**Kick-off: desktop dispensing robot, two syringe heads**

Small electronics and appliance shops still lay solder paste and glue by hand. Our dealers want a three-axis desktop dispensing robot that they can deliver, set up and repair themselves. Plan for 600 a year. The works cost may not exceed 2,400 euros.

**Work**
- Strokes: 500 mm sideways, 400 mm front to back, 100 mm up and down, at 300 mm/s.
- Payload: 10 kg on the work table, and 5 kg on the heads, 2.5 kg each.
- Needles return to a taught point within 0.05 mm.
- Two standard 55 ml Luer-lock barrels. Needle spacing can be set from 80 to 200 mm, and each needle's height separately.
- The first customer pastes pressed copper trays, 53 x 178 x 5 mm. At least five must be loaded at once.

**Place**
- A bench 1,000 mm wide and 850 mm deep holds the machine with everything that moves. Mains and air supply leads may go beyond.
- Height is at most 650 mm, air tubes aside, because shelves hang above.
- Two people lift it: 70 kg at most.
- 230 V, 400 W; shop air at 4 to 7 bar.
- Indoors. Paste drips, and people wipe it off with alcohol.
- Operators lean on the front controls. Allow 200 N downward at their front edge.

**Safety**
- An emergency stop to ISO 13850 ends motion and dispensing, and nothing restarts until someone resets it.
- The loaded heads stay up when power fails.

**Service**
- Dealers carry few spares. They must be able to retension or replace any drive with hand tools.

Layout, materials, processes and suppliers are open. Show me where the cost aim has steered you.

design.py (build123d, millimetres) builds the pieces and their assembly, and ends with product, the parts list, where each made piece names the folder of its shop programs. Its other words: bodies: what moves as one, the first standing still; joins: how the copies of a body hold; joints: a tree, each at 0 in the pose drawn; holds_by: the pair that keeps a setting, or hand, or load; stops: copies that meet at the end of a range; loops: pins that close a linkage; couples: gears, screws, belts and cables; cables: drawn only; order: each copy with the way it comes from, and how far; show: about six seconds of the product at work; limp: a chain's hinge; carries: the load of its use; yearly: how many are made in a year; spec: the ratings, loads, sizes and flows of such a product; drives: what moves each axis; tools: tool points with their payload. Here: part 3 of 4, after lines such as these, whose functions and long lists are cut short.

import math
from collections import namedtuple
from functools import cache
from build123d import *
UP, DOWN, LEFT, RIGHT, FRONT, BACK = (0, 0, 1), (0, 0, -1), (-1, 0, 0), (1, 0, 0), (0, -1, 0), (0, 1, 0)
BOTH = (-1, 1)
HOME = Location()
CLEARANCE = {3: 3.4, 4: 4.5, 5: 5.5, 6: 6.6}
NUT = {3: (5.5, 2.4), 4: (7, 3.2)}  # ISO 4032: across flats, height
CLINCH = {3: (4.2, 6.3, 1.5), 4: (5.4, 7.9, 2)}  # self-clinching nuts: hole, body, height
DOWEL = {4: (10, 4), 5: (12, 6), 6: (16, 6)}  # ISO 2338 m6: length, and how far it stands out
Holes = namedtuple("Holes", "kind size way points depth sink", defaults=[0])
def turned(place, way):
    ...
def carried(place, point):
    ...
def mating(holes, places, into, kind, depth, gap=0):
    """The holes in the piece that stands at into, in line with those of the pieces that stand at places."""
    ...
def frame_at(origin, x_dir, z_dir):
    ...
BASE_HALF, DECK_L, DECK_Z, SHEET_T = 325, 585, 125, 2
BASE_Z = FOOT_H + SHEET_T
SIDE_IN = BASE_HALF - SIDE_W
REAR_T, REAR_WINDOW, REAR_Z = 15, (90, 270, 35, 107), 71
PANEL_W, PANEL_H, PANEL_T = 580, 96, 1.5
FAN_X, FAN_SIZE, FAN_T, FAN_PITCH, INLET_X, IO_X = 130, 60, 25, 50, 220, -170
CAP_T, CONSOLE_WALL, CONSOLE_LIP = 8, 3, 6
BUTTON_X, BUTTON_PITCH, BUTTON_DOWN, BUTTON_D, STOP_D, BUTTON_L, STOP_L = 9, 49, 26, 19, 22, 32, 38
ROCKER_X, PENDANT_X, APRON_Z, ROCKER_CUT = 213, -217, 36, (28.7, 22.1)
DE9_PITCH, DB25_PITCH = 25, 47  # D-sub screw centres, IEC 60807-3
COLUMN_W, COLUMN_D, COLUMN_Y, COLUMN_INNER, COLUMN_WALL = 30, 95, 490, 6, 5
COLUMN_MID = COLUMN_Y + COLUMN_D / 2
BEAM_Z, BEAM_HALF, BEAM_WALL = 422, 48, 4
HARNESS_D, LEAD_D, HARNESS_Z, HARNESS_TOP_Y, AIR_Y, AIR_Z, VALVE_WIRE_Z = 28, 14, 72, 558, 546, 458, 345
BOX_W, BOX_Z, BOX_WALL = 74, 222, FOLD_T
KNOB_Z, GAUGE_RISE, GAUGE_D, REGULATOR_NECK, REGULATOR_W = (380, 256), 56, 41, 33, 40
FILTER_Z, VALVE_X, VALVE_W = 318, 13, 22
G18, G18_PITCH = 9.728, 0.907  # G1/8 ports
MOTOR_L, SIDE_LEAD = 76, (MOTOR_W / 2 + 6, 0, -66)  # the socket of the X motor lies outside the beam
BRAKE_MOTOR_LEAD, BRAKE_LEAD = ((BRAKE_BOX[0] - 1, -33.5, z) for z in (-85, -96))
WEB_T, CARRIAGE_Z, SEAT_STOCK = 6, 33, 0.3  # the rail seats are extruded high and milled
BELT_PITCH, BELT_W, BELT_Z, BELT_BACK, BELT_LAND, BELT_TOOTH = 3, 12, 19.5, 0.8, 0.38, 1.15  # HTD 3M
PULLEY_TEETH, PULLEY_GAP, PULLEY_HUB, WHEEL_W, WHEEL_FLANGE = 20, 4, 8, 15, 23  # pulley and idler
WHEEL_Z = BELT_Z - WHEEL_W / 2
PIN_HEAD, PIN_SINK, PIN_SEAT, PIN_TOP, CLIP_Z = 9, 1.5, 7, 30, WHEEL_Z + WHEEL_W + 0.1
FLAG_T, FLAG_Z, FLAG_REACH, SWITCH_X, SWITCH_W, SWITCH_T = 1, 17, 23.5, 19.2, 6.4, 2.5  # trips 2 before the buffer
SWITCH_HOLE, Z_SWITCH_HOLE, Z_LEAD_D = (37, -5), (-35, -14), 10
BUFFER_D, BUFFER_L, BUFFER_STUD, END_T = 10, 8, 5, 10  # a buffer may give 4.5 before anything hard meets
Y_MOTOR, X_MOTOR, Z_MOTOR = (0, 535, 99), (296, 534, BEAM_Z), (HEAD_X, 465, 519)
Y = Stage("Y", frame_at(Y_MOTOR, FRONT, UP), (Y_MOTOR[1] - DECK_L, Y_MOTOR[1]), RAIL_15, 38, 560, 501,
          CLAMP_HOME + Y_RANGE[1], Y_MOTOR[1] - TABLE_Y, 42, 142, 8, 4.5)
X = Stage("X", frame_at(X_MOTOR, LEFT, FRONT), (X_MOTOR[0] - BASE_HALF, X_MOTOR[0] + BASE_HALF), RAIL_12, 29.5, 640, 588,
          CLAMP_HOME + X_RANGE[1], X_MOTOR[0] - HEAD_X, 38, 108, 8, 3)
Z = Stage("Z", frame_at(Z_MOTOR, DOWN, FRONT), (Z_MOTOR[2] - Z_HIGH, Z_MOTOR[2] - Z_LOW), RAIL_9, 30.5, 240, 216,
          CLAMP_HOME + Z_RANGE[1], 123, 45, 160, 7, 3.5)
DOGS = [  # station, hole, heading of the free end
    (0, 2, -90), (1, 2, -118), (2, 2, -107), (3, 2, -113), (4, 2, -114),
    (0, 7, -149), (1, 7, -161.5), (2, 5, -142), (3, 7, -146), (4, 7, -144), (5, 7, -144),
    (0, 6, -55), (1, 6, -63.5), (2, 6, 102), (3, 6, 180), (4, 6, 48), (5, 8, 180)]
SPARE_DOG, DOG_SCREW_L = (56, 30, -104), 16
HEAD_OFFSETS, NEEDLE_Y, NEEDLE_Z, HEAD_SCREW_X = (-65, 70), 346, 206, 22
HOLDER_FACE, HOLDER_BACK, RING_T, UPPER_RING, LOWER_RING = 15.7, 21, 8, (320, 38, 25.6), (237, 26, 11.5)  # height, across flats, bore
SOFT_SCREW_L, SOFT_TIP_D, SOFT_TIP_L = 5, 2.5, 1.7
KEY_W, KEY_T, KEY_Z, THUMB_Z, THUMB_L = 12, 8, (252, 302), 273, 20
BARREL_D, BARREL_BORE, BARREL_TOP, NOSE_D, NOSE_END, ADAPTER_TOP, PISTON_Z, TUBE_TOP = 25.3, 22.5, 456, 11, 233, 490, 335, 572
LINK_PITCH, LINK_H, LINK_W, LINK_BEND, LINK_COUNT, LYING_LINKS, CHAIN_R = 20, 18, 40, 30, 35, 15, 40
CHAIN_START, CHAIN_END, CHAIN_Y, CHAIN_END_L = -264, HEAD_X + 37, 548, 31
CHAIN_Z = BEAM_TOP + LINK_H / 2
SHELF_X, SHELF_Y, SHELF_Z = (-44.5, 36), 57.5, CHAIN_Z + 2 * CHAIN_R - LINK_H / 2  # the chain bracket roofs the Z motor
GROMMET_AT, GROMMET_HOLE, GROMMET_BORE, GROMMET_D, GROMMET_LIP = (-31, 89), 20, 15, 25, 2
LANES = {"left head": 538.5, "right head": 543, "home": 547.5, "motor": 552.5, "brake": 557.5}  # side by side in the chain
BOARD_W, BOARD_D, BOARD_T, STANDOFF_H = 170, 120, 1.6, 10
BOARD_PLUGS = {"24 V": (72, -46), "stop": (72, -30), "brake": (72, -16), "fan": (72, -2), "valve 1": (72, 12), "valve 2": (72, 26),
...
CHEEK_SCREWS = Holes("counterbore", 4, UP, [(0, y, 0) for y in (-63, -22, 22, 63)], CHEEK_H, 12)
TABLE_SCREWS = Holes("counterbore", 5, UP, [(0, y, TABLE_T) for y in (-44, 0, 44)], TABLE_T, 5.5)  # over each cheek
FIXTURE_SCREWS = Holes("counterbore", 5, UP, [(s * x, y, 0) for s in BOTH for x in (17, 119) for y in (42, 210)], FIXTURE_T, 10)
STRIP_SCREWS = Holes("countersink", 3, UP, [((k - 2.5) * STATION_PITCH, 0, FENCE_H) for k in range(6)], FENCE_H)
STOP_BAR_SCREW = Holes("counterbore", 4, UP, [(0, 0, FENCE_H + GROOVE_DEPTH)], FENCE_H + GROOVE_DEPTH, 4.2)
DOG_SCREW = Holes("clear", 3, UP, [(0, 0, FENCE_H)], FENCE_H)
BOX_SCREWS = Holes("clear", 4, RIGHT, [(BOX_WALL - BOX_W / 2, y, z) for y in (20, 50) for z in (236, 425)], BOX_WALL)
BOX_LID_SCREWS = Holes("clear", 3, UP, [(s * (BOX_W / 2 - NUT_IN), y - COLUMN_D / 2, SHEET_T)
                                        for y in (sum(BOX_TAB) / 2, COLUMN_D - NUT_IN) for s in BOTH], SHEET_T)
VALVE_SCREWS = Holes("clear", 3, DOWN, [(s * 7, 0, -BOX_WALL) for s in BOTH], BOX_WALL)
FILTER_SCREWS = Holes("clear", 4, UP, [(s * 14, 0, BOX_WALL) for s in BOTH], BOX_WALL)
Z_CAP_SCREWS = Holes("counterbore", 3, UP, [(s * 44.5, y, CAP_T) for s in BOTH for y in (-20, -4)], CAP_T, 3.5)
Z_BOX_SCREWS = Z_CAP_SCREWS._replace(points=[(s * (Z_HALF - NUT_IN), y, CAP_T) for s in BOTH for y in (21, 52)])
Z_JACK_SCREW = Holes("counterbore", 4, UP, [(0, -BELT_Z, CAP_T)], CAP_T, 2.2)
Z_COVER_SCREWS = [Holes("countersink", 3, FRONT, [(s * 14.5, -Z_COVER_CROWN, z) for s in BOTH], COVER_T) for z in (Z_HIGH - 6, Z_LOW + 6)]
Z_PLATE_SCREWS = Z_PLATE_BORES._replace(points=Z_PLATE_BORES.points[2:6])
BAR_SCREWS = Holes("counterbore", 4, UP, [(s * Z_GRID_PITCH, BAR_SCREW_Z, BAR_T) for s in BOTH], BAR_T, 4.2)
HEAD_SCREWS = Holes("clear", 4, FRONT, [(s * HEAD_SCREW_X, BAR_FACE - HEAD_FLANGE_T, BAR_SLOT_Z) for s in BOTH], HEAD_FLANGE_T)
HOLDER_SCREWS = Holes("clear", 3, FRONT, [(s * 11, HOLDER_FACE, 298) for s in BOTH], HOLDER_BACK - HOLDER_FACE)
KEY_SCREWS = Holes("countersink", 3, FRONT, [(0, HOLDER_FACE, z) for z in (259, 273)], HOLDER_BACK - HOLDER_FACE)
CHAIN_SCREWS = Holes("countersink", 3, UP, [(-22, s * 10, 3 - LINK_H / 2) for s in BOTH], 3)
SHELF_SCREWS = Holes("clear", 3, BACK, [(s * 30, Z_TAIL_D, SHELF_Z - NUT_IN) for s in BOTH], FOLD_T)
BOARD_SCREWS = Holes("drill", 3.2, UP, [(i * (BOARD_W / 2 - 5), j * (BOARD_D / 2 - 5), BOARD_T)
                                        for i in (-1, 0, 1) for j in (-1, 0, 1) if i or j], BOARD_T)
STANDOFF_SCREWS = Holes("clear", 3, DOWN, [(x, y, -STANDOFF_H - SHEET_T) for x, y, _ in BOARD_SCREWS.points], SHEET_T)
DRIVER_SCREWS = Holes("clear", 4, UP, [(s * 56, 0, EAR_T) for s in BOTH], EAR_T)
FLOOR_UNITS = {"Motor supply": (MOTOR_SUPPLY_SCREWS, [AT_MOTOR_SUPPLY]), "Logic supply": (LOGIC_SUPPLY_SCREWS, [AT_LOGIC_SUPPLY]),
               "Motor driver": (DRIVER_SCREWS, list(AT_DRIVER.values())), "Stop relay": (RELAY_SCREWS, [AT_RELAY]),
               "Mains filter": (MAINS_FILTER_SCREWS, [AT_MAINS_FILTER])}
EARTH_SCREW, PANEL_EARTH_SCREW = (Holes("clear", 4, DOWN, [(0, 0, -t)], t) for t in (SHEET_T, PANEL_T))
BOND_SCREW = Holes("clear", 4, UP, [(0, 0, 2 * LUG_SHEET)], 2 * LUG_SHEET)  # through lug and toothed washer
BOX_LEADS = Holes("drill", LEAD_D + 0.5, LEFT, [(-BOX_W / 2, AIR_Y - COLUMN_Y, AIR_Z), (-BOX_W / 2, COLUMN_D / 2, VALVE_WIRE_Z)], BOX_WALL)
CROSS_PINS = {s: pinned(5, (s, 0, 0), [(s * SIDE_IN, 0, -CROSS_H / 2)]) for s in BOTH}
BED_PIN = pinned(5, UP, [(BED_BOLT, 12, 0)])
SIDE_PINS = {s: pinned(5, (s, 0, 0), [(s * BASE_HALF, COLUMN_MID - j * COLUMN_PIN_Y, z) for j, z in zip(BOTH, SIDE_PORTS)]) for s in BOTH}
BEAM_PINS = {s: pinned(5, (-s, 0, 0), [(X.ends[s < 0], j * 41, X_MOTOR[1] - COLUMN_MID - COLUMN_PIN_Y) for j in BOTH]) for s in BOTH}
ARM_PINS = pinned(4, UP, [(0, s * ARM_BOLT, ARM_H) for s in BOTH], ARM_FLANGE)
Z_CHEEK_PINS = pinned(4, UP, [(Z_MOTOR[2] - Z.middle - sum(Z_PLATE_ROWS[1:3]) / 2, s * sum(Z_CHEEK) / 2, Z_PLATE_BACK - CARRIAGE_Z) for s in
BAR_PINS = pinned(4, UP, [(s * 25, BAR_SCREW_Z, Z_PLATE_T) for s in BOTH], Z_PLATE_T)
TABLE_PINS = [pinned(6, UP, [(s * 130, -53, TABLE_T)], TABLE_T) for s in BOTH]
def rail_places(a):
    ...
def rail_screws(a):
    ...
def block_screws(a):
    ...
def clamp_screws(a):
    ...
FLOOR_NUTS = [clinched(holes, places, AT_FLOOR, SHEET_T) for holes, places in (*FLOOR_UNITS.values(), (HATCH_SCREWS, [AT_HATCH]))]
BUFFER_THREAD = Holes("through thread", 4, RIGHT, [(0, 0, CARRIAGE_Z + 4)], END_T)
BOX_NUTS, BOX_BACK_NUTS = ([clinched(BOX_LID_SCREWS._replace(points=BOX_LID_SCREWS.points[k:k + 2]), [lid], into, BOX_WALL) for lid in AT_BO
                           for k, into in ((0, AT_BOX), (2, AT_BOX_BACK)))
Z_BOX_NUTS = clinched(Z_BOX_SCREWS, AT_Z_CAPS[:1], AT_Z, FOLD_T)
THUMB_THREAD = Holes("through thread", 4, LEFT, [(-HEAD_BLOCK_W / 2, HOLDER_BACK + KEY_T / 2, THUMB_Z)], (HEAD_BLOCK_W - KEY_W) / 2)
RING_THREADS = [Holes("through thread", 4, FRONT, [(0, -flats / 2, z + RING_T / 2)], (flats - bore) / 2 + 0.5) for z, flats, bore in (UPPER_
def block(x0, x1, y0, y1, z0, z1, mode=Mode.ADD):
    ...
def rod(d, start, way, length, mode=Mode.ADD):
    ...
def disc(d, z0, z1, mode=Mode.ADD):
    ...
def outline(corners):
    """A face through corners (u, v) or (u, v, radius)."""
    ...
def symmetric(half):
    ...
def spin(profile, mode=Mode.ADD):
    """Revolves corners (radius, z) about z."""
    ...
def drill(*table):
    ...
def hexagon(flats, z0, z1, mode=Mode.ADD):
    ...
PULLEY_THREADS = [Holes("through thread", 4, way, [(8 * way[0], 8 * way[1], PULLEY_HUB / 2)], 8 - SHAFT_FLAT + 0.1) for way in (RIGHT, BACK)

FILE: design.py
def make_rocker_body():
    w, h = ROCKER_CUT
    with BuildPart() as body:
        with BuildSketch():
            RectangleRounded(31, 25, 1)
        extrude(amount=2.2)
        with BuildSketch():
            RectangleRounded(w - 0.2, h - 0.2, 0.5)
        extrude(amount=-26)  # body and tabs
        for s in BOTH:  # barbs
            with BuildSketch(Plane.XZ):
                add(outline([(s * (w / 2 - 0.2), -CONSOLE_WALL), (s * (w / 2 + 0.5), -CONSOLE_WALL), (s * (w / 2 - 0.2), -10)]))
            extrude(amount=3, both=True)
        block(-11, 11, -9, 9, -4, 2.2, Mode.SUBTRACT)
    return body.part


def make_rocker():
    with BuildPart() as rocker:
        extrude(Plane.XZ * outline([(-11, -4), (11, -4), (11, 2.5), (0, 3.5, 20), (-11, 7.5)]), 9, both=True)
    return rocker.part


def make_d_socket(pitch):
    with BuildPart() as socket:
        with BuildSketch():
            RectangleRounded(pitch + 6, 12.5, 1)
            with GridLocations(pitch, 0, 2, 1):
                Circle(1.6, mode=Mode.SUBTRACT)
        extrude(amount=1)
        with BuildSketch():
            RectangleRounded(pitch - 5.8, 10.7, 2.5)
        extrude(amount=-9)
        extrude(d_shell(pitch), 7)
    return socket.part


def d_shell(pitch):
    return outline(symmetric([(pitch / 2 - 4, 4, 2.4), (pitch / 2 - 5.4, -4, 2.4)]))


def make_jack_post():
    with BuildPart() as post:
        hexagon(4.8, 0, 6)
        disc(3, -7, 0)
        disc(3, 1.5, 6, Mode.SUBTRACT)
    return post.part

def make_pendant_plug():
    with BuildPart() as plug:
        extrude(Plane.XZ * outline(symmetric([(17, 7), (17, 25, 1), (8.5, 25), (8.5, 38, 3)])), 7.5, both=True)
        spin([(0, 38), *[(6.5 - k * 0.4 - dip, 38 + 3 * k + dz) for k in range(5) for dip, dz in ((0, 0), (0, 2), (0.9, 2), (0.9, 3))], (0, 53)])
        with BuildSketch(Plane.XY.offset(1.5)):
            add(d_shell(DE9_PITCH))
            offset(amount=0.6)
            add(d_shell(DE9_PITCH), mode=Mode.SUBTRACT)
        extrude(amount=5.5)
        for s in BOTH:
            rod(3.2, (s * DE9_PITCH / 2, 0, 7), UP, 18, Mode.SUBTRACT)
            with BuildSketch(Plane.XZ.offset(s * 7.5)), Locations((0, 25)), GridLocations(0, 2.5, 1, 5):  # ribs to grip
                SlotOverall(11, 1.2)
            extrude(amount=s * 0.5)
    return plug.part


def make_plug_screw():
    with BuildPart() as screw:
        spin([(0, -22), (1.5, -22), (1.5, 0), (3.5, 0), (3.8, 22, 1.5), (0, 22)])
    return screw.part


def make_mains_inlet():
    with BuildPart() as inlet:
        extrude(outline(symmetric([(15, 17, 2), (22, 4, 3), (22, -4, 3), (15, -17, 2)])), 3)
        with BuildSketch():
            RectangleRounded(27, 31, 2)
        extrude(amount=-24)
        extrude(Plane.XY.offset(3) * outline(symmetric([(7, 13), (12, 8), (12, -3)])), -16, mode=Mode.SUBTRACT)
        for x, y in ((-7, 3), (0, 7), (7, 3)):
            block(x - 1, x + 1, y - 2, y + 2, -13, 0)
        block(-11, 11, -14, -6, 3, 4)  # fuse drawer
        drill(INLET_SCREWS)
    return inlet.part


def make_fan():
    with BuildPart() as fan:
        with BuildSketch():
            RectangleRounded(FAN_SIZE, FAN_SIZE, 4)
            Circle(FAN_SIZE / 2 - 1.5, mode=Mode.SUBTRACT)
            Circle(14)
            with PolarLocations(21, 7):
                Rectangle(19, 1.2, rotation=25)
            with GridLocations(FAN_PITCH, FAN_PITCH, 2, 2):
                Circle(CLEARANCE[4] / 2, mode=Mode.SUBTRACT)
        extrude(amount=FAN_T)
    return fan.part


def ears(screws):
    """The mounting feet of a unit: a strap under it from each screw to the one opposite."""
    with BuildSketch() as straps:
        for a, b in zip(screws.points[::2], screws.points[1::2]):
            SlotCenterPoint(((a[0] + b[0]) / 2, (a[1] + b[1]) / 2), b[:2], EAR_W)
    extrude(straps.sketch, EAR_T)
    drill(screws)


def make_supply(size, screws):
    w, length = size[0] / 2, size[1] / 2
    with BuildPart() as supply:
        block(-w, w, -length, length - 17, 0, SUPPLY_H)
        block(-w, w, -length, length, 0, 6)
        block(6 - w, w - 6, length - 17, length - 3, 0, TERMINAL_H)
        with BuildSketch(Plane.XY.offset(SUPPLY_H)), Locations((0, -9)), GridLocations(8, 0, int(w // 5), 1):  # vents
            Rectangle(3, length)
        extrude(amount=-1, mode=Mode.SUBTRACT)
        ears(screws)
    return supply.part


def make_driver():
    length, w, h = DRIVER[0] / 2, DRIVER[1] / 2, DRIVER[2]
    with BuildPart() as driver:
        block(-length, length, -w, w, 0, 3)
        block(9 - length, length - 9, -w, w, 3, h)
        with BuildSketch(Plane.XY.offset(h)), Locations((0, 10)), GridLocations(8, 0, 10, 1):
            Rectangle(3, 40)
        extrude(amount=-1, mode=Mode.SUBTRACT)
        for x0, x1 in ((-46, -14), (2, 46)):  # signal plug, power and motor plug
            block(x0, x1, -w - 12, -w, 5, TERMINAL_H)
        with BuildSketch(), GridLocations(DRIVER[0], 0, 2, 1):  # open mounting slots
            SlotCenterToCenter(DRIVER[0] - 2 * DRIVER_SCREWS.points[1][0], CLEARANCE[4])
        extrude(amount=DRIVER_SCREWS.depth, mode=Mode.SUBTRACT)
    return driver.part


def make_eared_box(size, screws):
    """A relay or mains filter with two mounting ears."""
    with BuildPart() as unit:
        with BuildSketch():
            RectangleRounded(*size[:2], 2)
        extrude(amount=size[2])
        ears(screws)
    return unit.part


def make_earth_lug():
    with BuildPart() as lug:
        disc(8, 0, LUG_SHEET)
        block(0, 10, -2, 2, 0, LUG_SHEET)
        rod(4.4, (8, 0, 2.2), RIGHT, 9)
        disc(4.3, 0, LUG_SHEET, Mode.SUBTRACT)
    return lug.part


def make_home_switch():
    faces = (SWITCH_X - SWITCH_W / 2, SWITCH_X + SWITCH_W / 2)
    with BuildPart() as switch:
        block(*faces, -12.7, 12.7, WEB_T, WEB_T + SWITCH_T)
        block(*faces, -6.3, 6.3, WEB_T, FLAG_Z + 3)
        block(*faces, -2.5, 2.5, FLAG_Z - 6, FLAG_Z + 3, Mode.SUBTRACT)
        drill(SWITCH_SCREWS)
    return switch.part


# ---------------------------------------------------------------- bought air parts

PORT_Z, ELBOW_RISE, ELBOW_REACH, GAUGE_BACK, VALVE_H, VALVE_IN, TEE_ARM = -22, 8, 16, -42, 22, 8, 16
REGULATOR_PORTS = [Holes("through thread", G18, way, [(way[0] * REGULATOR_W / 2, way[1] * REGULATOR_W / 2, PORT_Z)], 7) for way in (LEFT, RIGHT, BACK)]
VALVE_THREADS = mating(VALVE_SCREWS, [HOME], HOME, "through thread", 7)
FILTER_THREADS = [mating(FILTER_SCREWS, [HOME], HOME, "through thread", 9), Holes("through thread", G18, UP, [(0, 0, 0)], 7)]


def make_regulator():
    half = REGULATOR_W / 2
    with BuildPart() as regulator:
        with BuildSketch(Plane.XY.offset(-BOX_WALL)):
            RectangleRounded(REGULATOR_W, REGULATOR_W, 3)
        extrude(amount=-38)
        disc(REGULATOR_NECK, -BOX_WALL, 8)
        with BuildSketch(Plane.XY.offset(8)):
            Circle(14)
            with PolarLocations(14.6, 14):
                Circle(1.6, mode=Mode.SUBTRACT)
        extrude(amount=22)
        spin([(0, 30), (12.8, 30), (12.5, 39, 2), (0, 39)])
        drill(*REGULATOR_PORTS)
        rod(3, (-half, 0, PORT_Z), RIGHT, REGULATOR_W, Mode.SUBTRACT)
        rod(2, (0, 0, PORT_Z), BACK, half, Mode.SUBTRACT)
    return regulator.part


def make_elbow():
    with BuildPart() as elbow:
        disc(G18, -6, 0)
        hexagon(11, 0, 3)
        disc(10, 3, ELBOW_RISE + 5)
        rod(9, (0, 0, ELBOW_RISE), RIGHT, ELBOW_REACH)
        disc(3, -6, ELBOW_RISE + 2, Mode.SUBTRACT)
        rod(4, (0, 0, ELBOW_RISE), RIGHT, ELBOW_REACH, Mode.SUBTRACT)
    return elbow.part


def make_tee():
    with BuildPart() as tee:
        disc(G18, -6, 0)
        hexagon(11, 0, 3)
        disc(10, 3, ELBOW_RISE + 5)
        rod(9, (0, -TEE_ARM, ELBOW_RISE), BACK, 2 * TEE_ARM)
        disc(3, -6, ELBOW_RISE, Mode.SUBTRACT)
        rod(4, (0, -TEE_ARM, ELBOW_RISE), BACK, 2 * TEE_ARM, Mode.SUBTRACT)
    return tee.part


def make_gauge():
    r = GAUGE_D / 2
    with BuildPart() as gauge:
        spin([(0, -30), (2, -30), (2, GAUGE_BACK), (5, GAUGE_BACK), (5, -22), (r, -22), (r, 0), (r + 2, 0), (r + 2, 5, 2), (r - 2.5, 5), (r - 2.5, 0), (0, 0)])
    return gauge.part


def make_gauge_dial():
    with BuildPart() as dial:
        disc(GAUGE_D - 5, 0, 1)
        with BuildSketch(Plane.XY.offset(1)), PolarLocations(14.5, 11, -45, 297):
            Rectangle(3.5, 0.6)
        extrude(amount=-0.3, mode=Mode.SUBTRACT)
    return dial.part


def make_gauge_pointer():
    with BuildPart() as pointer:
        extrude(outline([(-7, -1.3), (14, -0.3), (14, 0.3), (-7, 1.3)]), 0.6)
        disc(4, 0, 1.2)
    return pointer.part


def make_valve():
    half = VALVE_W / 2
    with BuildPart() as valve:
        block(-half, half, -13, 13, 0, VALVE_H)
        block(1 - half, half - 1, 13, 42, 1, VALVE_H + 4)  # coil
        disc(9, VALVE_H, VALVE_H + VALVE_IN)
        rod(9, (-half, 0, 14), LEFT, VALVE_IN)
        disc(4, 11, VALVE_H + VALVE_IN, Mode.SUBTRACT)
        rod(3.9, (0, 0, 14), LEFT, half + VALVE_IN, Mode.SUBTRACT)
        rod(8, (0, -13, 14), FRONT, 7)  # silencer on the exhaust
        drill(VALVE_THREADS)
    return valve.part


def make_air_filter():
    with BuildPart() as strainer:
        block(-20, 20, -14, 14, -40, 0)
        rod(32, (0, -14, -20), FRONT, 55)
        rod(9, (0, -69, -20), FRONT, 12)  # drain
        disc(14, -56, -40)  # push-in inlet for 8 mm tube
        disc(8, -56, -40, Mode.SUBTRACT)
        disc(4, -40, 0, Mode.SUBTRACT)
        drill(*FILTER_THREADS)
    return strainer.part


LUER_D, SEAT_Z, FLANGE_T = 7.8, LOWER_RING[0] + RING_T, 3  # ISO 80369-7 lock thread


def make_syringe():
    r, bore = BARREL_D / 2, BARREL_BORE / 2
    with BuildPart() as barrel:
        spin([(0, NOSE_END), (NOSE_D / 2 - 0.5, NOSE_END), (NOSE_D / 2, NOSE_END + 0.5), (NOSE_D / 2, SEAT_Z), (7.5, SEAT_Z), (r, SEAT_Z + 6, 4),
              (r, BARREL_TOP), (0, BARREL_TOP)])
        with BuildSketch(Plane.XY.offset(BARREL_TOP)):
            SlotOverall(44, 29, rotation=90)
        extrude(amount=-FLANGE_T)
        spin([(0, NOSE_END), (LUER_D / 2, NOSE_END), (LUER_D / 2, NOSE_END + 6), (1.2, NOSE_END + 6), (1.2, SEAT_Z + 1), (bore, SEAT_Z + 8),
              (bore, BARREL_TOP), (0, BARREL_TOP)], Mode.SUBTRACT)
    return barrel.part


def make_piston():
    r = BARREL_BORE / 2 + 0.04  # the skirt wipes the bore
    with BuildPart() as piston:
        spin([(0, -7), (r, 0), (r, 12), (r - 1, 12), (r - 1, 1), (0, -5.5)])
    return piston.part


def make_air_adapter():
    top = ADAPTER_TOP - BARREL_TOP
    with BuildPart() as adapter:
        with BuildSketch():
            SlotOverall(48, 30, rotation=90)
        extrude(amount=5)
        for s in BOTH:  # hooks under the barrel's flange
            block(-7.5, 7.5, s * 22.3, s * 25.5, -FLANGE_T - 2.5, 5)
            block(-7.5, 7.5, s * 17, s * 25.5, -FLANGE_T - 2.5, -FLANGE_T)
        spin([(0, -10), (11, -10), (11, -7.3), (9.6, -7.3), (9.6, -4.7), (11, -4.7), (11, 0), (7, 0), (7, 22, 2), (3.5, 22), (3.5, 27),
              (4.8, 27), (4.8, top), (0, top)])
        disc(2.5, -10, top, Mode.SUBTRACT)
        disc(4, top - 8, top, Mode.SUBTRACT)
    return adapter.part


def make_o_ring():
    with BuildPart() as ring:
        Torus(10.5, 1)
    return ring.part


def make_needle():
    with BuildPart() as needle:
        spin([(0.42, NEEDLE_Z), (0.64, NEEDLE_Z), (0.64, NEEDLE_Z + 12), (1.8, NEEDLE_Z + 12), (2.8, NOSE_END - 1), (LUER_D / 2, NOSE_END - 1),
              (LUER_D / 2, NOSE_END + 6), (1.2, NOSE_END + 6), (0.42, NEEDLE_Z + 14)])
    return needle.part


# ---------------------------------------------------------------- where each copy stands, in the order of assembly

PLACES, BODIES, JOINS = {}, {"frame": []}, []
SCREW_NAMES = {"ISO4762": "Cap screw", "ISO7380": "Button screw", "ISO10642": "Countersunk screw", "ISO4026": "Set screw"}
CAP, BUTTON, SUNK, GRUB = SCREW_NAMES
STANDARD = {}
FIXED, MOVING = {"Y": "frame", "X": "frame", "Z": "carriage"}, {"Y": "table", "X": "carriage", "Z": "slide"}
NUMBER, BEDS = {"Y": 1, "X": 2, "Z": 3}, {"Y": "Y bed", "X": "X beam", "Z": "Z housing"}
HEADS, HOLDERS = ("left head", "right head"), ("left holder", "right holder")


def lay(name, places, body="frame"):
    laid = PLACES.setdefault(name, [])
    copies = [f"{name}-{len(laid) + k + 1}" for k in range(len(places))]
    laid += places
    BODIES.setdefault(body, []).extend(copies)
    return copies


def put(copies, way, travel=60):
    return {"put": copies, "from": way, "travel": travel}


def fit(name, places, way, body="frame", travel=60):
    return put(lay(name, places, body), way, travel)


def group(name, steps, way, travel=80):
    return [{"group": name, "steps": steps}, put(["@" + name], way, travel)]


def seats(holes, place, sink=None):
    """Where the heads of screws bear in these holes."""
    return [place * Location(Plane(p, z_dir=holes.way)) * Pos(0, 0, -(holes.sink if sink is None else sink)) for p in holes.points]


def screw(standard, length, holes, places, body="frame", sink=None):
    name = f"{SCREW_NAMES[standard]} M{holes.size}x{length}"
    STANDARD[name] = f"{standard} M{holes.size}x{length}"
    return fit(name, [seat for place in places for seat in seats(holes, place, sink)], turned(places[0], holes.way), body, length + holes.sink + 2)


def nuts(holes, place, grip):
    STANDARD[f"Nut M{holes.size}"] = f"ISO4032 M{holes.size}"
    under = [seat * Rot(180, 0, 30) for seat in seats(holes, place, grip)]
    return fit(f"Nut M{holes.size}", under, turned(under[0], UP), travel=12)


def dowels(pins, place, piece, body="frame"):
    d = round(pins.size)
    length, proud = DOWEL[d]
    STANDARD[f"Dowel {d}x{length}"] = f"ISO2338 {d}x{length}"
    step = fit(f"Dowel {d}x{length}", seats(pins, place, length - proud), turned(place, pins.way), body, length)
    JOINS.extend([pin, piece, "press"] for pin in step["put"])
    return step


def dowelled(name, place, pins, body):
    """A piece that gets its dowels on the bench, and then goes on from the front."""
    return group(name, [{"put": lay(name, [place], body)}, dowels(pins, place, f"{name}-1", body)], FRONT)


def bush(name, place, wall, out, *then, body="frame"):
    copies = lay(name, [place], body)
    JOINS.append([*copies, f"{wall}-1", "snap"])
    return {"put": copies, "path": [turned(place, (0, 0, out)), *then]}


def earth_lug(place):
    return [fit("Toothed washer", [place], turned(place, UP)), fit("Earth lug", [place * Pos(0, 0, LUG_SHEET)], turned(place, UP))]


def earth_stud(holes, place, standard=BUTTON, length=10):
    return [screw(standard, length, holes, [place]), *earth_lug(place), nuts(holes, place, holes.depth + BOND_SCREW.depth)]


def earth_star():
    """The inlet's lug lies lowest, under a nut of its own; the others fan out above it, under a toothed washer and a second nut."""
    top = NUT[4][1] + (EARTH_LUGS + 1) * LUG_SHEET
    return [*earth_stud(EARTH_SCREW, AT_EARTH, CAP, EARTH_STUD_L), *(fit("Earth lug", [place], UP) for place in AT_EARTH_LUGS[1:]),
            fit("Toothed washer", [AT_EARTH * Pos(0, 0, top)], UP), nuts(EARTH_SCREW, AT_EARTH, EARTH_SCREW.depth + top + LUG_SHEET)]


def earth_bond(place):
    return [*earth_lug(place), screw(BUTTON, 8, BOND_SCREW, [place])]


def clinch(holes, place, sheet, body="frame"):
    d = next(d for d, nut in CLINCH.items() if nut[0] == holes.size)
    under = [seat * Rot(180, 0, 0) for seat in seats(holes, place, holes.depth)]
    step = fit({3: "Small clinch nut", 4: "Clinch nut"}[d], under, turned(under[0], UP), body, 12)
    JOINS.extend([nut, f"{sheet}-1", "press"] for nut in step["put"])
    return step


def with_nuts(sheet, place, table, body="frame"):
    """A sheet that gets its clinch nuts on the bench."""
    return [{"put": lay(sheet, [place], body)}, *(clinch(holes, place, sheet, body) for holes in table)]


def drive_steps(a):
    """Rails, motor, home switch, idler and belt of one axis. Their screws go in with medium thread locker."""
    n, fixed, moving, rotor, idler = NUMBER[a.name], FIXED[a.name], MOVING[a.name], f"{a.name} rotor", f"{a.name} idler"
    out, back, along, across = (turned(a.frame, way) for way in (UP, DOWN, RIGHT, BACK))
    motor, liner, lead = ("Brake", "Small lead bush", Z_SWITCH_HOLE) if a is Z else ("Long", "Lead bush", SWITCH_HOLE)
    at_pulley, at_idler, at_clamp = a.frame * Pos(0, 0, PULLEY_GAP), a.frame * Pos(a.span, 0, 0), a.frame * Pos(a.clamp, 0, 0)
    steps = [fit(f"{a.name} rail", rail_places(a), out, fixed),
             screw(CAP, {15: 20, 12: 10, 9: 8}[a.rail.w] - 2 * (a is Y), rail_screws(a), rail_places(a), fixed)]
    for s in BOTH:
        places = [rail * Pos(a.middle - sum(a.ends) / 2 + s * a.spread, 0, 0) for rail in rail_places(a)]
        steps.append(fit(f"{a.name} ball block", places, along, moving, a.rail_l))
    steps += group(f"{a.name} motor", [
        {"put": lay(f"{motor} motor", [a.frame], fixed) + lay(f"{motor} motor rotor", [a.frame], rotor)},
        fit("Pulley", [at_pulley], out, rotor),
        *(screw(GRUB, 4, holes, [at_pulley], rotor, 0.5) for holes in PULLEY_THREADS)], back, 100)
    steps += [screw(CAP, 10, MOTOR_SCREWS, [a.frame], fixed),
              bush(liner, a.frame * Pos(*lead, WEB_T), BEDS[a.name], 60, body=fixed),
              fit("Home switch", [a.frame], out, fixed), screw(BUTTON, 8, SWITCH_SCREWS, [a.frame], fixed)]
    at_wheel = [at_idler * Pos(0, 0, WHEEL_Z)]
    JOINS.append([f"Idler pin-{n}", f"Tension block-{n}", "press"])
    steps += group(f"{a.name} tensioner", [
        {"put": lay("Tension block", [at_idler], fixed)}, fit("Idler pin", [at_idler], back, fixed),
        put(lay("Idler hub", at_wheel, fixed) + lay("Idler", at_wheel, idler), out),
        fit("E-clip", [at_idler * Pos(0, 0, CLIP_Z)], turned(a.frame, LEFT), fixed)], out)
    # The tensioner has no screw in it yet: it slides toward the motor until the belt passes over the flanges.
    steps += group(f"{a.name} belt", [
        {"put": lay("Belt clamp", [at_clamp], moving)},
        fit("Home flag", [at_clamp * ON_CLAMP_FLAG], turned(a.frame, FRONT), moving), screw(BUTTON, 5, FLAG_SCREWS, [at_clamp * ON_CLAMP_FLAG], moving),
        fit(f"{a.name} belt", [a.frame * Pos(0, 0, BELT_Z - BELT_W / 2)], out, fixed),
        fit("Clamp cap", [at_clamp * ON_CLAMP_CAP], across, moving), screw(SUNK, 10, CLAMP_CAP_SCREWS, [at_clamp * ON_CLAMP_CAP], moving)], out)
    return steps + [screw(CAP, 10, LOCK_SCREW, [at_idler], fixed)]


def carriage_screws(a):
    place = [AT_CARRIAGE[a.name]]
    return [screw(CAP, 6 if a is Z else 8, block_screws(a), place, MOVING[a.name]), screw(CAP, 10, clamp_screws(a), place, MOVING[a.name])]


def end_steps(a, screws):
    steps = []
    for k, place in enumerate(AT_ENDS[a.name]):
        buffer = seats(BUFFER_THREAD, place, END_T)[0] * Rot(180, 0, 0)
        steps += group(f"{a.name} end {k + 1}", [{"put": lay(f"{a.name} end block", [place])}, fit("Buffer", [buffer], turned(place, LEFT))], turned(place, UP))
    at_idler = AT_ENDS[a.name][0]
    jack = fit("Hexagon bolt", seats(JACK_SCREW, at_idler), FRONT, travel=22) if a is Y else screw(CAP, 14, JACK_SCREW, [at_idler])
    return steps + [screw(CAP, 35, screws, AT_ENDS[a.name]), jack]


def chain_pins(travel):
    """The pivots (x, z) of the drag chain from its fixed end, with the carriage moved by travel."""
    step = 2 * math.asin(LINK_PITCH / 2 / CHAIN_R)

    def laid(centre):
        pins = [(k * LINK_PITCH, 0) for k in range(int(centre // LINK_PITCH) + 1)]
        short = centre - pins[-1][0]
        reach = math.hypot(short, CHAIN_R)
        angle = math.acos((reach ** 2 + CHAIN_R ** 2 - LINK_PITCH ** 2) / (2 * reach * CHAIN_R)) - math.atan2(short, CHAIN_R)
        while angle < math.pi:
            pins.append((centre + CHAIN_R * math.sin(angle), CHAIN_R * (1 - math.cos(angle))))
            angle += step
        while len(pins) <= LINK_COUNT:
            pins.append((pins[-1][0] - math.sqrt(LINK_PITCH ** 2 - (2 * CHAIN_R - pins[-1][1]) ** 2), 2 * CHAIN_R))
        return pins

    centre = LYING_LINKS * LINK_PITCH
    for _ in range(12):
        centre += (CHAIN_END + travel - CHAIN_START - laid(centre)[-1][0]) / 2
    return [(CHAIN_START + x, CHAIN_Z + z) for x, z in laid(centre)]


def chain_headings(travel):
    pins = chain_pins(travel)
    return [math.degrees(math.atan2(b[1] - a[1], b[0] - a[0])) for a, b in zip(pins, pins[1:])]


def chain_bends(travel):
    headings = chain_headings(travel)
    return {f"link {k + 1}": headings[k] - headings[k - 1] for k in range(LYING_LINKS, LINK_COUNT)}


AT_LINKS = [Pos(x, CHAIN_Y, z) * Rot(0, -heading, 0) for (x, z), heading in zip(chain_pins(0), chain_headings(0))]
LINK_BODIES = ["frame"] * LYING_LINKS + list(chain_bends(0))


def console_steps():
    normal, inward = turned(AT_STOP, UP), turned(AT_STOP, DOWN)
    JOINS.append(["Rocker body-1", "Console-1", "snap"])
    return [
        {"put": lay("Console", [HOME])}, *earth_bond(AT_CONSOLE_EARTH),
        {"put": lay("Button nut", [place * Pos(0, 0, -CONSOLE_WALL - 3) for place in AT_BUTTONS]), "path": [list(Vector(inward) * 36), [0, 60, 0]]},
        {"put": lay("Stop nut", [AT_STOP * Pos(0, 0, -CONSOLE_WALL - 5)]), "path": [list(Vector(inward) * 36), [0, 60, 0]]},
        fit("Push button", AT_BUTTONS, normal), fit("Stop collar", [AT_STOP], normal), fit("Stop button", [AT_STOP], normal),
        put(lay("Rocker body", [AT_ROCKER]) + lay("Rocker", [AT_ROCKER]), FRONT),
        fit("Pendant socket", [AT_PENDANT], FRONT), fit("Jack post", seats(DE9_SCREWS, AT_PENDANT), FRONT)]


def floor_steps():
    return [
        *with_nuts("Floor panel", AT_FLOOR, FLOOR_NUTS),
        fit("Floor hatch", [AT_HATCH], DOWN), screw(BUTTON, 6, HATCH_SCREWS, [AT_HATCH]),
        *(step for name, (holes, places) in FLOOR_UNITS.items() for step in (fit(name, places, UP), screw(BUTTON, 8, holes, places))),
        fit("Standoff", seats(BOARD_SCREWS, AT_BOARD, BOARD_T + STANDOFF_H), UP), screw(BUTTON, 6, STANDOFF_SCREWS, [AT_BOARD]),
        fit("Motion board", [AT_BOARD], UP), screw(BUTTON, 6, BOARD_SCREWS._replace(size=3), [AT_BOARD]),
        *earth_star()]


def rear_panel_steps():
    return [
        {"put": lay("Rear panel", [AT_PANEL])}, *earth_stud(PANEL_EARTH_SCREW, AT_PANEL_EARTH),
        fit("Fan", [AT_FAN], FRONT), screw(CAP, 35, FAN_SCREWS, [AT_PANEL]), nuts(FAN_SCREWS, AT_PANEL, PANEL_T + FAN_T),
        fit("Mains inlet", [AT_INLET], BACK), screw(BUTTON, 8, INLET_SCREWS, [AT_INLET]), nuts(INLET_SCREWS, AT_INLET, 3 + PANEL_T),
        fit("IO socket", [AT_IO], BACK), fit("Jack post", seats(DB25_SCREWS, AT_IO), BACK), nuts(DB25_SCREWS, AT_IO, 1 + PANEL_T)]


def base_steps():
    steps = [{"put": lay("Left side", [HOME])}]
    for n, place in enumerate(AT_CROSS, 1):
        steps += group(f"cross member {n}", [{"put": lay("Cross member", [place])},
                                             *(dowels(pins, place, f"Cross member-{n}") for pins in (*CROSS_PINS.values(), BED_PIN))], RIGHT)
    steps += [screw(CAP, 20, CROSS_SCREWS[-1], [HOME]), fit("Right side", [HOME], RIGHT), screw(CAP, 20, CROSS_SCREWS[1], [HOME])]
    for s, side in SIDES.items():
        steps += [dowels(SIDE_PINS[s], HOME, f"{side} side-1"), *earth_bond(AT_SIDE_EARTH[s])]
    steps += group("Y axis", [{"put": lay("Y bed", [Y.frame])}, *drive_steps(Y), *end_steps(Y, Y_END_SCREWS)], UP, 130)
    steps += [screw(CAP, 20, BED_SCREWS, [Y.frame]), fit("Rear wall", [AT_REAR], BACK), *(screw(CAP, 20, REAR_SCREWS[s], [AT_REAR]) for s in BOTH)]
    steps += group("console", [*console_steps(), fit("Corner bracket", AT_ANGLES, BACK), screw(CAP, 10, ANGLE_FRONT_SCREWS, AT_ANGLES)], FRONT)
    for s, side in SIDES.items():
        steps += [screw(CAP, 10, ANGLE_SIDE_SCREWS, [AT_ANGLES[s > 0]]), fit(f"{side} end cap", [HOME], (s, 0, 0)), screw(CAP, 12, END_CAP_SCREWS[s], [HOME])]
    steps += [*group("floor", floor_steps(), DOWN), *(screw(BUTTON, 10, FLOOR_SCREWS[s], [AT_FLOOR]) for s in BOTH),
              fit("Foot", [seat for s in BOTH for seat in seats(FOOT_STUDS[s], AT_FLOOR)], DOWN),
              *group("rear panel", rear_panel_steps(), BACK), screw(BUTTON, 8, PANEL_SCREWS, [AT_PANEL])]
    return steps


def gantry_steps():
    beam = [{"put": lay("X beam", [X.frame])}, *(dowels(pins, X.frame, "X beam-1") for pins in BEAM_PINS.values()),
            *drive_steps(X), *end_steps(X, X_END_SCREWS), *dowelled("X carriage", AT_CARRIAGE["X"], ARM_PINS, "carriage"), *carriage_screws(X)]
    steps = []
    for s, side in SIDES.items():
        in_side, in_column = (frame_at((s * x, COLUMN_MID, HARNESS_Z), UP, (-s, 0, 0)) for x in (SIDE_IN, BASE_HALF))
        post = [{"put": lay(f"{side} column", [AT_COLUMN[s]])}, bush("Harness bush", in_column, f"{side} column", 30)]
        steps += [bush("Harness bush", in_side, f"{side} side", 30, (0, 0, 120)), *group(f"{side} column", post, (s, 0, 0)),
                  screw(CAP, 16, COLUMN_LOW_SCREWS[s], [AT_COLUMN[s]])]
        if s < 0:  # the beam's dowels go into the left column; the right one then closes the gantry
            steps += group("X axis", beam, RIGHT)
        steps.append(screw(CAP, 20, COLUMN_TOP_SCREWS[s], [AT_COLUMN[s]]))
    steps += [bush("Harness bush", frame_at((-BASE_HALF - COLUMN_INNER, HARNESS_TOP_Y, BEAM_Z), UP, LEFT), "Left column", 9, (0, -13, 0), (0, 0, 70)),
              bush("Lead bush", frame_at((BASE_HALF + COLUMN_INNER, AIR_Y, AIR_Z), UP, RIGHT), "Right column", 9, (0, 0, 70))]
    return steps + [fit("X motor cover", [AT_HOOD], BACK), screw(BUTTON, 6, HOOD_SCREWS, [AT_HOOD]),
                    fit("X cover", [AT_X_COVER], FRONT), *(screw(BUTTON, 25, X_COVER_SCREWS[s], [AT_X_COVER]) for s in BOTH),
                    fit("Column cap", list(AT_COLUMN_CAP.values()), UP), screw(BUTTON, 8, COLUMN_CAP_SCREWS, list(AT_COLUMN_CAP.values()))]


def z_steps():
    unit = [{"put": lay("Z housing", [Z.frame], "carriage")}, *drive_steps(Z),
            *dowelled("Z carriage", AT_CARRIAGE["Z"], Z_CHEEK_PINS, "slide"), *carriage_screws(Z)]
    for name, place in zip(("Z top cap", "Z bottom cap"), AT_Z_CAPS):
        cap, pad = lay(name, [place], "carriage") + lay("Z buffer", [place * Pos(0, -CARRIAGE_Z - 2.5, 0) * Rot(180, 0, 0)], "carriage")
        JOINS.append([pad, cap, "glue"])
        unit += [*group(name, [{"put": [cap]}, put([pad], turned(place, DOWN))], turned(place, UP)), screw(CAP, 10, Z_CAP_SCREWS, [place], "carriage")]
    unit += [screw(CAP, 14, Z_JACK_SCREW, AT_Z_CAPS[1:], "carriage"),
             fit("Z cover", [AT_Z], FRONT, "carriage"), *(screw(SUNK, 10, holes, [AT_Z], "carriage") for holes in Z_COVER_SCREWS)]
    hood = [*with_nuts("Z motor cover", AT_Z, [Z_BOX_NUTS], "carriage"),
            fit("Chain bracket", [AT_Z], UP, "carriage"), screw(BUTTON, 5, SHELF_SCREWS, [AT_Z], "carriage"),
            fit("Grommet", [AT_Z * Pos(*GROMMET_AT, SHELF_Z)], UP, "carriage", 20)]
    steps = [*group("Z axis", unit, FRONT, 130), screw(CAP, 12, ARM_SCREWS, [AT_CARRIAGE["X"]], "carriage"),
             *group("Z motor cover", hood, BACK, 130), screw(CAP, 10, Z_BOX_SCREWS, AT_Z_CAPS[:1], "carriage"),
             fit("Chain fixed end", AT_CHAIN_ENDS[:1], UP), screw(SUNK, 10, CHAIN_SCREWS, AT_CHAIN_ENDS[:1]),
             fit("Chain moving end", [AT_CHAIN_ENDS[1] * Rot(0, 0, 180)], UP, "carriage"), screw(SUNK, 5, CHAIN_SCREWS, AT_CHAIN_ENDS[1:], "carriage")]
    before = "Chain fixed end-1"
    # The chain is sold with its pins snapped into their eyes. The links that never lift off the beam count with the frame
    for place, body in zip(AT_LINKS, LINK_BODIES):
        steps.append({"put": lay("Chain link", [place], body), "in_place": "opened"})
        if body == "frame":
            JOINS.append([steps[-1]["put"][0], before, "linked"])
        before = steps[-1]["put"][0]
    return steps

def air_steps():
    steps = [*group("regulator box", with_nuts("Regulator box", AT_BOX, BOX_NUTS), RIGHT), screw(CAP, 8, BOX_SCREWS, [AT_BOX]),
             *(bush("Long lead bush", seat * Rot(180, 0, 0), "Right column", 30, (0, 90, 0)) for seat in seats(BOX_LEADS, AT_BOX, BOX_WALL))]
    for k, (regulator, gauge) in enumerate(zip(AT_REGULATORS, AT_GAUGES)):
        elbows = [fit("Elbow", [regulator * frame_at(port.points[0], DOWN, port.way)], turned(regulator, port.way)) for port in REGULATOR_PORTS]
        case, dial, pointer = lay("Gauge", [gauge]) + lay("Gauge dial", [gauge]) + lay("Gauge pointer", [gauge * Pos(0, 0, 1) * Rot(0, 0, 220)])
        JOINS.extend([[dial, case, "glue"], [pointer, dial, "glue"]])
        steps += [put([case, dial, pointer], FRONT), fit("Gauge nut", [gauge * Pos(0, 0, -BOX_WALL - 5)], BACK, travel=100),
                  *group(f"regulator {k + 1}", [{"put": lay("Regulator", [regulator])}, *elbows], BACK, 140), fit("Regulator nut", [regulator], FRONT)]
    back = [*with_nuts("Box back", AT_BOX_BACK, BOX_BACK_NUTS), fit("Solenoid valve", AT_VALVES, FRONT), screw(BUTTON, 8, VALVE_SCREWS, AT_VALVES),
            fit("Air filter", [AT_FILTER], BACK), screw(CAP, 10, FILTER_SCREWS, [AT_FILTER]), fit("Tee", [AT_FILTER], FRONT)]
    steps += group("box back", back, BACK)
    for place in AT_BOX_LIDS:
        steps += [fit("Box lid", [place], turned(place, UP)), screw(BUTTON, 6, BOX_LID_SCREWS, [place])]
    return steps


def table_steps():
    steps = [fit("Deck bearer", AT_BEARERS, UP), screw(CAP, 12, BEARER_SCREWS, AT_BEARERS)]
    for name, places in AT_DECKS.items():
        steps += [fit(f"{name} deck panel", places, UP), *(screw(BUTTON, 6, DECK_SCREWS[name, s], places) for s in BOTH)]
    steps += [fit("Y carriage", [AT_CARRIAGE["Y"]], UP, "table"), *carriage_screws(Y),
              fit("Saddle cheek", AT_CHEEKS, UP, "table"), screw(CAP, 20, CHEEK_SCREWS, AT_CHEEKS, "table")]
    for place in AT_END_PLATES:
        steps += [fit("Y end plate", [place], UP), screw(BUTTON, 10, END_PLATE_LOWER, [place])]
    spare = AT_FIXTURE * Pos(*SPARE_DOG[:2], 0) * Rot(0, 0, SPARE_DOG[2])
    steps += [fit("Y cover", [HOME], UP), *(screw(BUTTON, 8, END_PLATE_UPPER, [place]) for place in AT_END_PLATES),
              fit("Table plate", [AT_TABLE], UP, "table"), screw(CAP, 12, TABLE_SCREWS, AT_CHEEKS, "table"),
              *(dowels(pin, AT_TABLE, "Table plate-1", "table") for pin in TABLE_PINS),
              fit("Fixture", [AT_FIXTURE], UP, "table"), screw(CAP, 20, FIXTURE_SCREWS, [AT_FIXTURE], "table"),
              fit("Back strip", [AT_STRIP], UP, "table"), screw(SUNK, 12, STRIP_SCREWS, [AT_STRIP], "table"), fit("Fixture corner", AT_CORNERS, UP, "table"),
              fit("Work stop", AT_STOP_BARS, UP, "table"), screw(CAP, 12, STOP_BAR_SCREW, AT_STOP_BARS, "table"),
              fit("Work clamp", AT_DOGS + [spare], UP, "table"), screw(CAP, DOG_SCREW_L, DOG_SCREW, AT_DOG_SCREWS, "table"),
              fit("Lobed workpiece", AT_WORK[:1], UP, "table"), fit("Straight workpiece", AT_WORK[1:], UP, "table")]
    JOINS.extend([f"Fixture corner-{n}", "Fixture-1", "glue"] for n in (1, 2))  # epoxy, on the milled face
    JOINS.extend([name, "Fixture-1", "rests"] for name in ("Lobed workpiece-1", "Straight workpiece-1", f"Work clamp-{len(DOGS) + 1}"))
    return steps


def head_steps():
    steps = [*dowelled("Z plate", AT_Z_PLATE, BAR_PINS, "slide"), screw(CAP, 12, Z_PLATE_SCREWS, [AT_Z_PLATE], "slide"),
             fit("Crossbar", [AT_BAR], FRONT, "slide"), screw(CAP, 12, BAR_SCREWS, [AT_BAR], "slide")]
    for n, (head, holder, place, way) in enumerate(zip(HEADS, HOLDERS, AT_HEADS, (LEFT, RIGHT)), 1):
        upper = seats(RING_THREADS[0], place)
        steps += [fit("Slot nut", [place], way, head, 130), fit("Head block", [place], FRONT, head), screw(CAP, 16, HEAD_SCREWS, [place], head),
                  *group(f"holder {n}", [{"put": lay("Syringe holder", [place], holder)}, fit("Height key", [place], BACK, holder),
                                         screw(SUNK, 12, KEY_SCREWS, [place], holder)], FRONT),
                  fit("Wave washer", seats(HOLDER_SCREWS, place), FRONT, head, 10),
                  fit("Shoulder screw", seats(HOLDER_SCREWS, place, HOLDER_SCREWS.depth), FRONT, head, 20),
                  fit("Thumb screw", seats(THUMB_THREAD, place, THUMB_THREAD.depth + 0.04 - THUMB_L), LEFT, head, 20) if n == 1
                  else screw(GRUB, 8, THUMB_THREAD, [place], head, THUMB_THREAD.depth + 0.04 - 8),
                  fit("Syringe", [place], UP, holder, 110), fit("Needle", [place], DOWN, holder, 7),
                  screw(GRUB, 6, RING_THREADS[1], [place], holder, (LOWER_RING[1] - NOSE_D) / 2 - 6),
                  put(lay("Soft screw", upper, holder) + lay("Soft screw tip", [upper[0] * Pos(0, 0, -SOFT_SCREW_L)], holder), FRONT, 12),
                  fit("Piston", [place * Pos(0, 0, PISTON_Z)], UP, holder, 140),
                  *group(f"adapter {n}", [{"put": lay("Air adapter", [place * Pos(0, 0, BARREL_TOP)], holder)},
                                          fit("O-ring", [place * Pos(0, 0, BARREL_TOP - 6)], DOWN, holder)], UP)]
        steps[-1]["turn"] = {"at": carried(place, (0, 0, BARREL_TOP)), "axis": UP, "angle": 90}
        # The piston slides under the air, the O-ring only seals, and the adapter holds by its bayonet hooks
        JOINS.extend([f"{a}-{n}", f"{b}-{n}", "press"] for a, b in (("Piston", "Syringe"), ("O-ring", "Syringe"), ("Air adapter", "O-ring")))
    return steps


ORDER = [*base_steps(), *gantry_steps(), *z_steps(), *air_steps(), *table_steps(), *head_steps(),
         fit("Pendant plug", [AT_PENDANT], FRONT), fit("Plug screw", seats(DE9_SCREWS, AT_PENDANT, -24), FRONT)]

# ---------------------------------------------------------------- cables and tubes

CABLE_BEND = 3.2  # radius, in diameters
CHAIN_RISE, CHAIN_TOP = CHAIN_START - CHAIN_END_L - 17, CHAIN_Z + 2 * CHAIN_R
# The tubes in the regulator box lie in loops: its back comes 100 off with all of them plugged in
FEED_LOOPS = ([(0, 87, 343), (-14, 76, 362), (-9, 76, 428), (-27, 52, 420)], [(0, 87, 288), (-8, 62, 288), (-6, 62, 335), (-31, 53, 335)])
VALVE_LOOP, BEAM_SLACK = 70, 60
# Behind the Z unit each head's tube rises, and spans forward over the chain; these free lengths take up the Z stroke and the head's setting
TUBE_RISERS, TUBE_SPAN_Z, TUBE_LOOP_Z = ((-12, 592), (156, 574)), 578, 476


def route(d, corners, body="frame"):
    """Points and directions along straight runs with round bends."""
    points = [Vector(c) for c in corners]
    ways = [(b - a).normalized() for a, b in zip(points, points[1:])]
    marks = [(points[0], ways[0])]
    for corner, a, b in zip(points[1:], ways, ways[1:]):
        cut = CABLE_BEND * d * math.tan(math.radians(a.get_angle(b)) / 2)
        marks += [(corner - a * cut, a), (corner + b * cut, b)]
    marks.append((points[-1], ways[-1]))
    kept = [m for m, after in zip(marks, marks[1:]) if (after[0] - m[0]).dot(m[1]) > 0.5] + marks[-1:]
    return [[body, [round(v, 2) for v in p], [round(v, 4) for v in way]] for p, way in kept]


def cable(d, colour, through):
    return {"d": d, "finish": colour if colour == "clear" else colour + " plastic", "through": through}


def pair(corners):
    """Two leads side by side."""
    leads = []
    for s, colour in zip(BOTH, ("red", "black")):
        shift = Vector(1, -1, 1) * 1.3 * s
        points = [Vector(corner) + shift for corner in corners]
        for end, before in ((0, 1), (-1, -2)):
            way = (points[end] - points[before]).normalized()
            points[end] -= way * shift.dot(way)
        leads.append(cable(1.5, colour, route(2, points)))
    return leads


def over(*spots):
    """Corners at the height at which the wiring crosses the base."""
    return [(*spot[:2], WIRE_Z) for spot in spots]


def wire(d, colour, start, end, *via):
    """From one upright terminal to another."""
    return cable(d, colour, route(d, [start, *over(start, *via, end), end]))


def plug(name, shift=0):
    return carried(AT_BOARD, (BOARD_PLUGS[name][0] + shift, BOARD_PLUGS[name][1], BOARD_T))


def terminal(place, size, x):
    return carried(place, (x, size[1] / 2 - 10, TERMINAL_H))


def driver_plug(name, x):
    return carried(AT_DRIVER[name], (x, -DRIVER[1] / 2 - 6, TERMINAL_H))


def tab(place, x, y):
    return carried(place, (x, y, RELAY[2]))


def switch_lead(a, depth):
    """From behind the web to the home switch."""
    return [carried(a.frame, p) for p in ((*SWITCH_HOLE, -depth), (*SWITCH_HOLE, WEB_T + 6), (SWITCH_X + SWITCH_W / 2, SWITCH_HOLE[1], WEB_T + 6))]


def in_chain(y):
    return [[body, carried(place, (LINK_PITCH / 2, y - CHAIN_Y, 0)), turned(place, RIGHT)] for place, body in zip(AT_LINKS, LINK_BODIES)][LYING_LINKS - 1:]


def up_left_column(start, lane, y, z, top_y, top_z):
    """From a terminal on the floor into the beam's rear box."""
    shaft = -BASE_HALF - COLUMN_W / 2 - 1
    return [start, *over(start, (lane, start[1]), (lane, y - 25)), (lane, y, z), (shaft, y, z), (shaft, top_y, top_z)]


def through_chain(d, feed, lane, tail):
    """From the beam's rear box up into the drag chain, and on from its moving end."""
    return (route(d, [*feed, (CHAIN_RISE, lane, CHAIN_Z), (CHAIN_START - 20, lane, CHAIN_Z)]) + in_chain(lane)
            + route(d, [(CHAIN_END - 15, lane, CHAIN_TOP), *tail], "carriage"))


def earth_leads():
    """Each ends in its own lug on the stud on the floor."""
    def out_of(place):
        return [carried(place, (17, 0, 3)), carried(place, (32, 0, 3))]

    tails = [[carried(lug, (x, 0, 2.2)) for x in (30, 17)] for lug in AT_EARTH_LUGS]
    above = over(*(tail[0] for tail in tails))
    inlet, side, (x, _, z) = carried(AT_INLET, (7, 0, -24)), out_of(AT_SIDE_EARTH[1]), tails[-1][0]
    cases = (terminal(AT_LOGIC_SUPPLY, LOGIC_SUPPLY, 6), terminal(AT_MOTOR_SUPPLY, MOTOR_SUPPLY, 26), tab(AT_MAINS_FILTER, 12, 18))
    runs = [[inlet, (inlet[0], 555, inlet[2]), above[0]],
            [*(carried(AT_PANEL_EARTH, p) for p in ((17, 0, 3), (30, 0, 3), (30, 0, 30))), above[1]],
            *([case, *over(case), drop] for case, drop in zip(cases, above[2:])),
            [*side, *over(side[1]), above[5]], [*out_of(AT_CONSOLE_EARTH), *over((285, 110)), above[6]],
            [*out_of(AT_SIDE_EARTH[-1]), (-280, 579, BASE_Z + 3), (x, 579, z)]]
    return [cable(3, "green", route(3, run + tail)) for run, tail in zip(runs, tails)]


def z_leads():
    """Motor, brake and home switch of the Z axis."""
    runs = []
    for name, d, colour, start, bush_at, z, socket in (("motor", 5, "black", driver_plug("Z", 35), (531, WIRE_Z), BEAM_Z - 6, BRAKE_MOTOR_LEAD),
                                                       ("brake", 3, "blue", plug("brake"), (COLUMN_MID, 71), BEAM_Z, BRAKE_LEAD)):
        lane, end = LANES[name], carried(Z.frame, socket)
        feed = [*up_left_column(start, -230, *bush_at, lane, z), (CHAIN_RISE + d - 1, lane, z)]
        runs.append(cable(d, colour, through_chain(d, feed, lane, [(end[0], lane, CHAIN_TOP), end])))
    lane, (x, y) = LANES["home"], Z_SWITCH_HOLE
    feed = [*up_left_column(plug("Z home"), -285, 533, 77, lane, BEAM_Z), (CHAIN_RISE, lane, BEAM_Z)]
    inlet, beside = carried(AT_Z, (GROMMET_AT[0] + 3, GROMMET_AT[1] - 5, CHAIN_TOP)), Z_MOTOR[2] + 20
    past_motor = [inlet, (*inlet[:2], beside), carried(AT_Z, (GROMMET_AT[0], 45, beside))]
    to_switch = ((x, y - 12, -26), (x, y, -12), (x, y, WEB_T + 10), (0, y - 4, WEB_T + 3), (SWITCH_X - SWITCH_W / 2, y + 2, WEB_T + 1.3))
    return runs + [cable(2.5, "grey", through_chain(2.5, feed, lane, [*past_motor, *(carried(Z.frame, p) for p in to_switch)]))]


def wiring():
    inlet, rocker, socket = carried(AT_INLET, (0, 0, -24)), carried(AT_ROCKER, (0, 5, -26)), carried(AT_PENDANT, (0, 0, -9))
    x_lead, y_lead = carried(X.frame, SIDE_LEAD), carried(Y.frame, SIDE_LEAD)
    runs = [
        *earth_leads(), *z_leads(),
        cable(5, "black", route(5, [(inlet[0] + 6, inlet[1], WIRE_Z), *over((inlet[0] + 6, 520), (276, 470), (276, 110), (ROCKER_X + 7, 70), (ROCKER_X + 7, 20)),
                                    (ROCKER_X + 7, rocker[1] + 7, rocker[2]), (ROCKER_X + 7, *rocker[1:])])),
        cable(5, "black", route(5, [tab(AT_MAINS_FILTER, 9, -18), *over(tab(AT_MAINS_FILTER, 9, -18), (ROCKER_X - 7, 20)),
                                    (ROCKER_X - 7, rocker[1] + 7, rocker[2]), (ROCKER_X - 7, *rocker[1:])])),
        wire(5, "black", tab(AT_MAINS_FILTER, -14, 18), terminal(AT_LOGIC_SUPPLY, LOGIC_SUPPLY, 22)),
        wire(5, "black", tab(AT_MAINS_FILTER, -2, 18), tab(AT_RELAY, 45, -42)),
        wire(5, "black", tab(AT_RELAY, 32, -42), terminal(AT_MOTOR_SUPPLY, MOTOR_SUPPLY, 40)),
        *(wire(4, colour, terminal(AT_MOTOR_SUPPLY, MOTOR_SUPPLY, first + 9 * k), driver_plug(name, pole))
          for colour, first, pole in (("red", -44, 10), ("black", -14, 20)) for k, name in enumerate(AT_DRIVER)),
        wire(4, "red", terminal(AT_LOGIC_SUPPLY, LOGIC_SUPPLY, -20), plug("24 V")),
        wire(3, "yellow", plug("stop"), tab(AT_RELAY, -45, -42)),
        *(wire(4, "grey", plug(f"{name} driver"), driver_plug(name, -30)) for name in AT_DRIVER),
        cable(5, "black", route(5, [driver_plug("Y", 35), *over(driver_plug("Y", 35), (0, 330), (0, 420)), (0, y_lead[1] - 25, y_lead[2]), y_lead])),
        cable(2.5, "grey", route(2.5, [plug("Y home"), *over(plug("Y home"), (-120, 330), (-120, Y_MOTOR[1] - SWITCH_HOLE[0] - 1)),
                                       *switch_lead(Y, Y_MOTOR[2] - WIRE_Z)])),
        cable(5, "black", route(5, [*up_left_column(driver_plug("X", 35), -260, 544, WIRE_Z, 567, BEAM_Z), (x_lead[0] - 48, 567, BEAM_Z),
                                    (x_lead[0] - 18, *x_lead[1:]), x_lead])),
        cable(2.5, "grey", route(2.5, [*up_left_column(plug("X home"), -280, 542, 77, 562, BEAM_Z + 8), *switch_lead(X, 28)])),
        *pair([plug("fan"), *over(plug("fan"), (80, 330), (80, 540)), (FAN_X, 560, REAR_Z), carried(AT_FAN, (0, 0, FAN_T))]),
        cable(6, "grey", route(6, [plug("I/O"), *over(plug("I/O"), (-270, 480), (IO_X, 520)), (IO_X, 565, REAR_Z), carried(AT_IO, (0, 0, -9))])),
        cable(4, "grey", route(4, [plug("pendant"), *over(plug("pendant"), (PENDANT_X, 60), (PENDANT_X, 20)), (PENDANT_X, socket[1] + 10, APRON_Z), socket])),
        cable(5.5, "#f07820", route(5.5, [carried(AT_PENDANT, (0, 0, 53)), carried(AT_PENDANT, (0, 0, 57)), carried(AT_PENDANT, (-2, 0, 62))]))]
    controls = [(place, BUTTON_L, "blue", plug("buttons", 5 * k - 10)) for k, place in enumerate(AT_BUTTONS)]
    controls += [(AT_RESET, BUTTON_L, "yellow", tab(AT_RELAY, -33, -42)), (AT_STOP, STOP_L, "yellow", tab(AT_RELAY, -21, -42))]
    for k, (place, length, colour, start) in enumerate(controls):
        bend, end = (carried(place, (3 * (colour == "yellow"), 0, z)) for z in (-52, -length))
        runs.append(cable(3, colour, route(3, [start, *over(start, (start[0], 60 + 4 * k), (bend[0], 60 + 4 * k)), bend, end])))
    for k, valve in enumerate(AT_VALVES):
        start, coil, y, shaft = plug(f"valve {k + 1}"), carried(valve, (0, 32, VALVE_H + 4)), COLUMN_MID + 5 * k - 2.5, BASE_HALF + COLUMN_W / 2
        runs += pair([start, *over(start, (130 + 6 * k, 335), (130 + 6 * k, y), (shaft, y)), (shaft, y, VALVE_WIRE_Z),
                      (coil[0], y, VALVE_WIRE_Z), (coil[0], y, coil[2]), coil])
    return runs
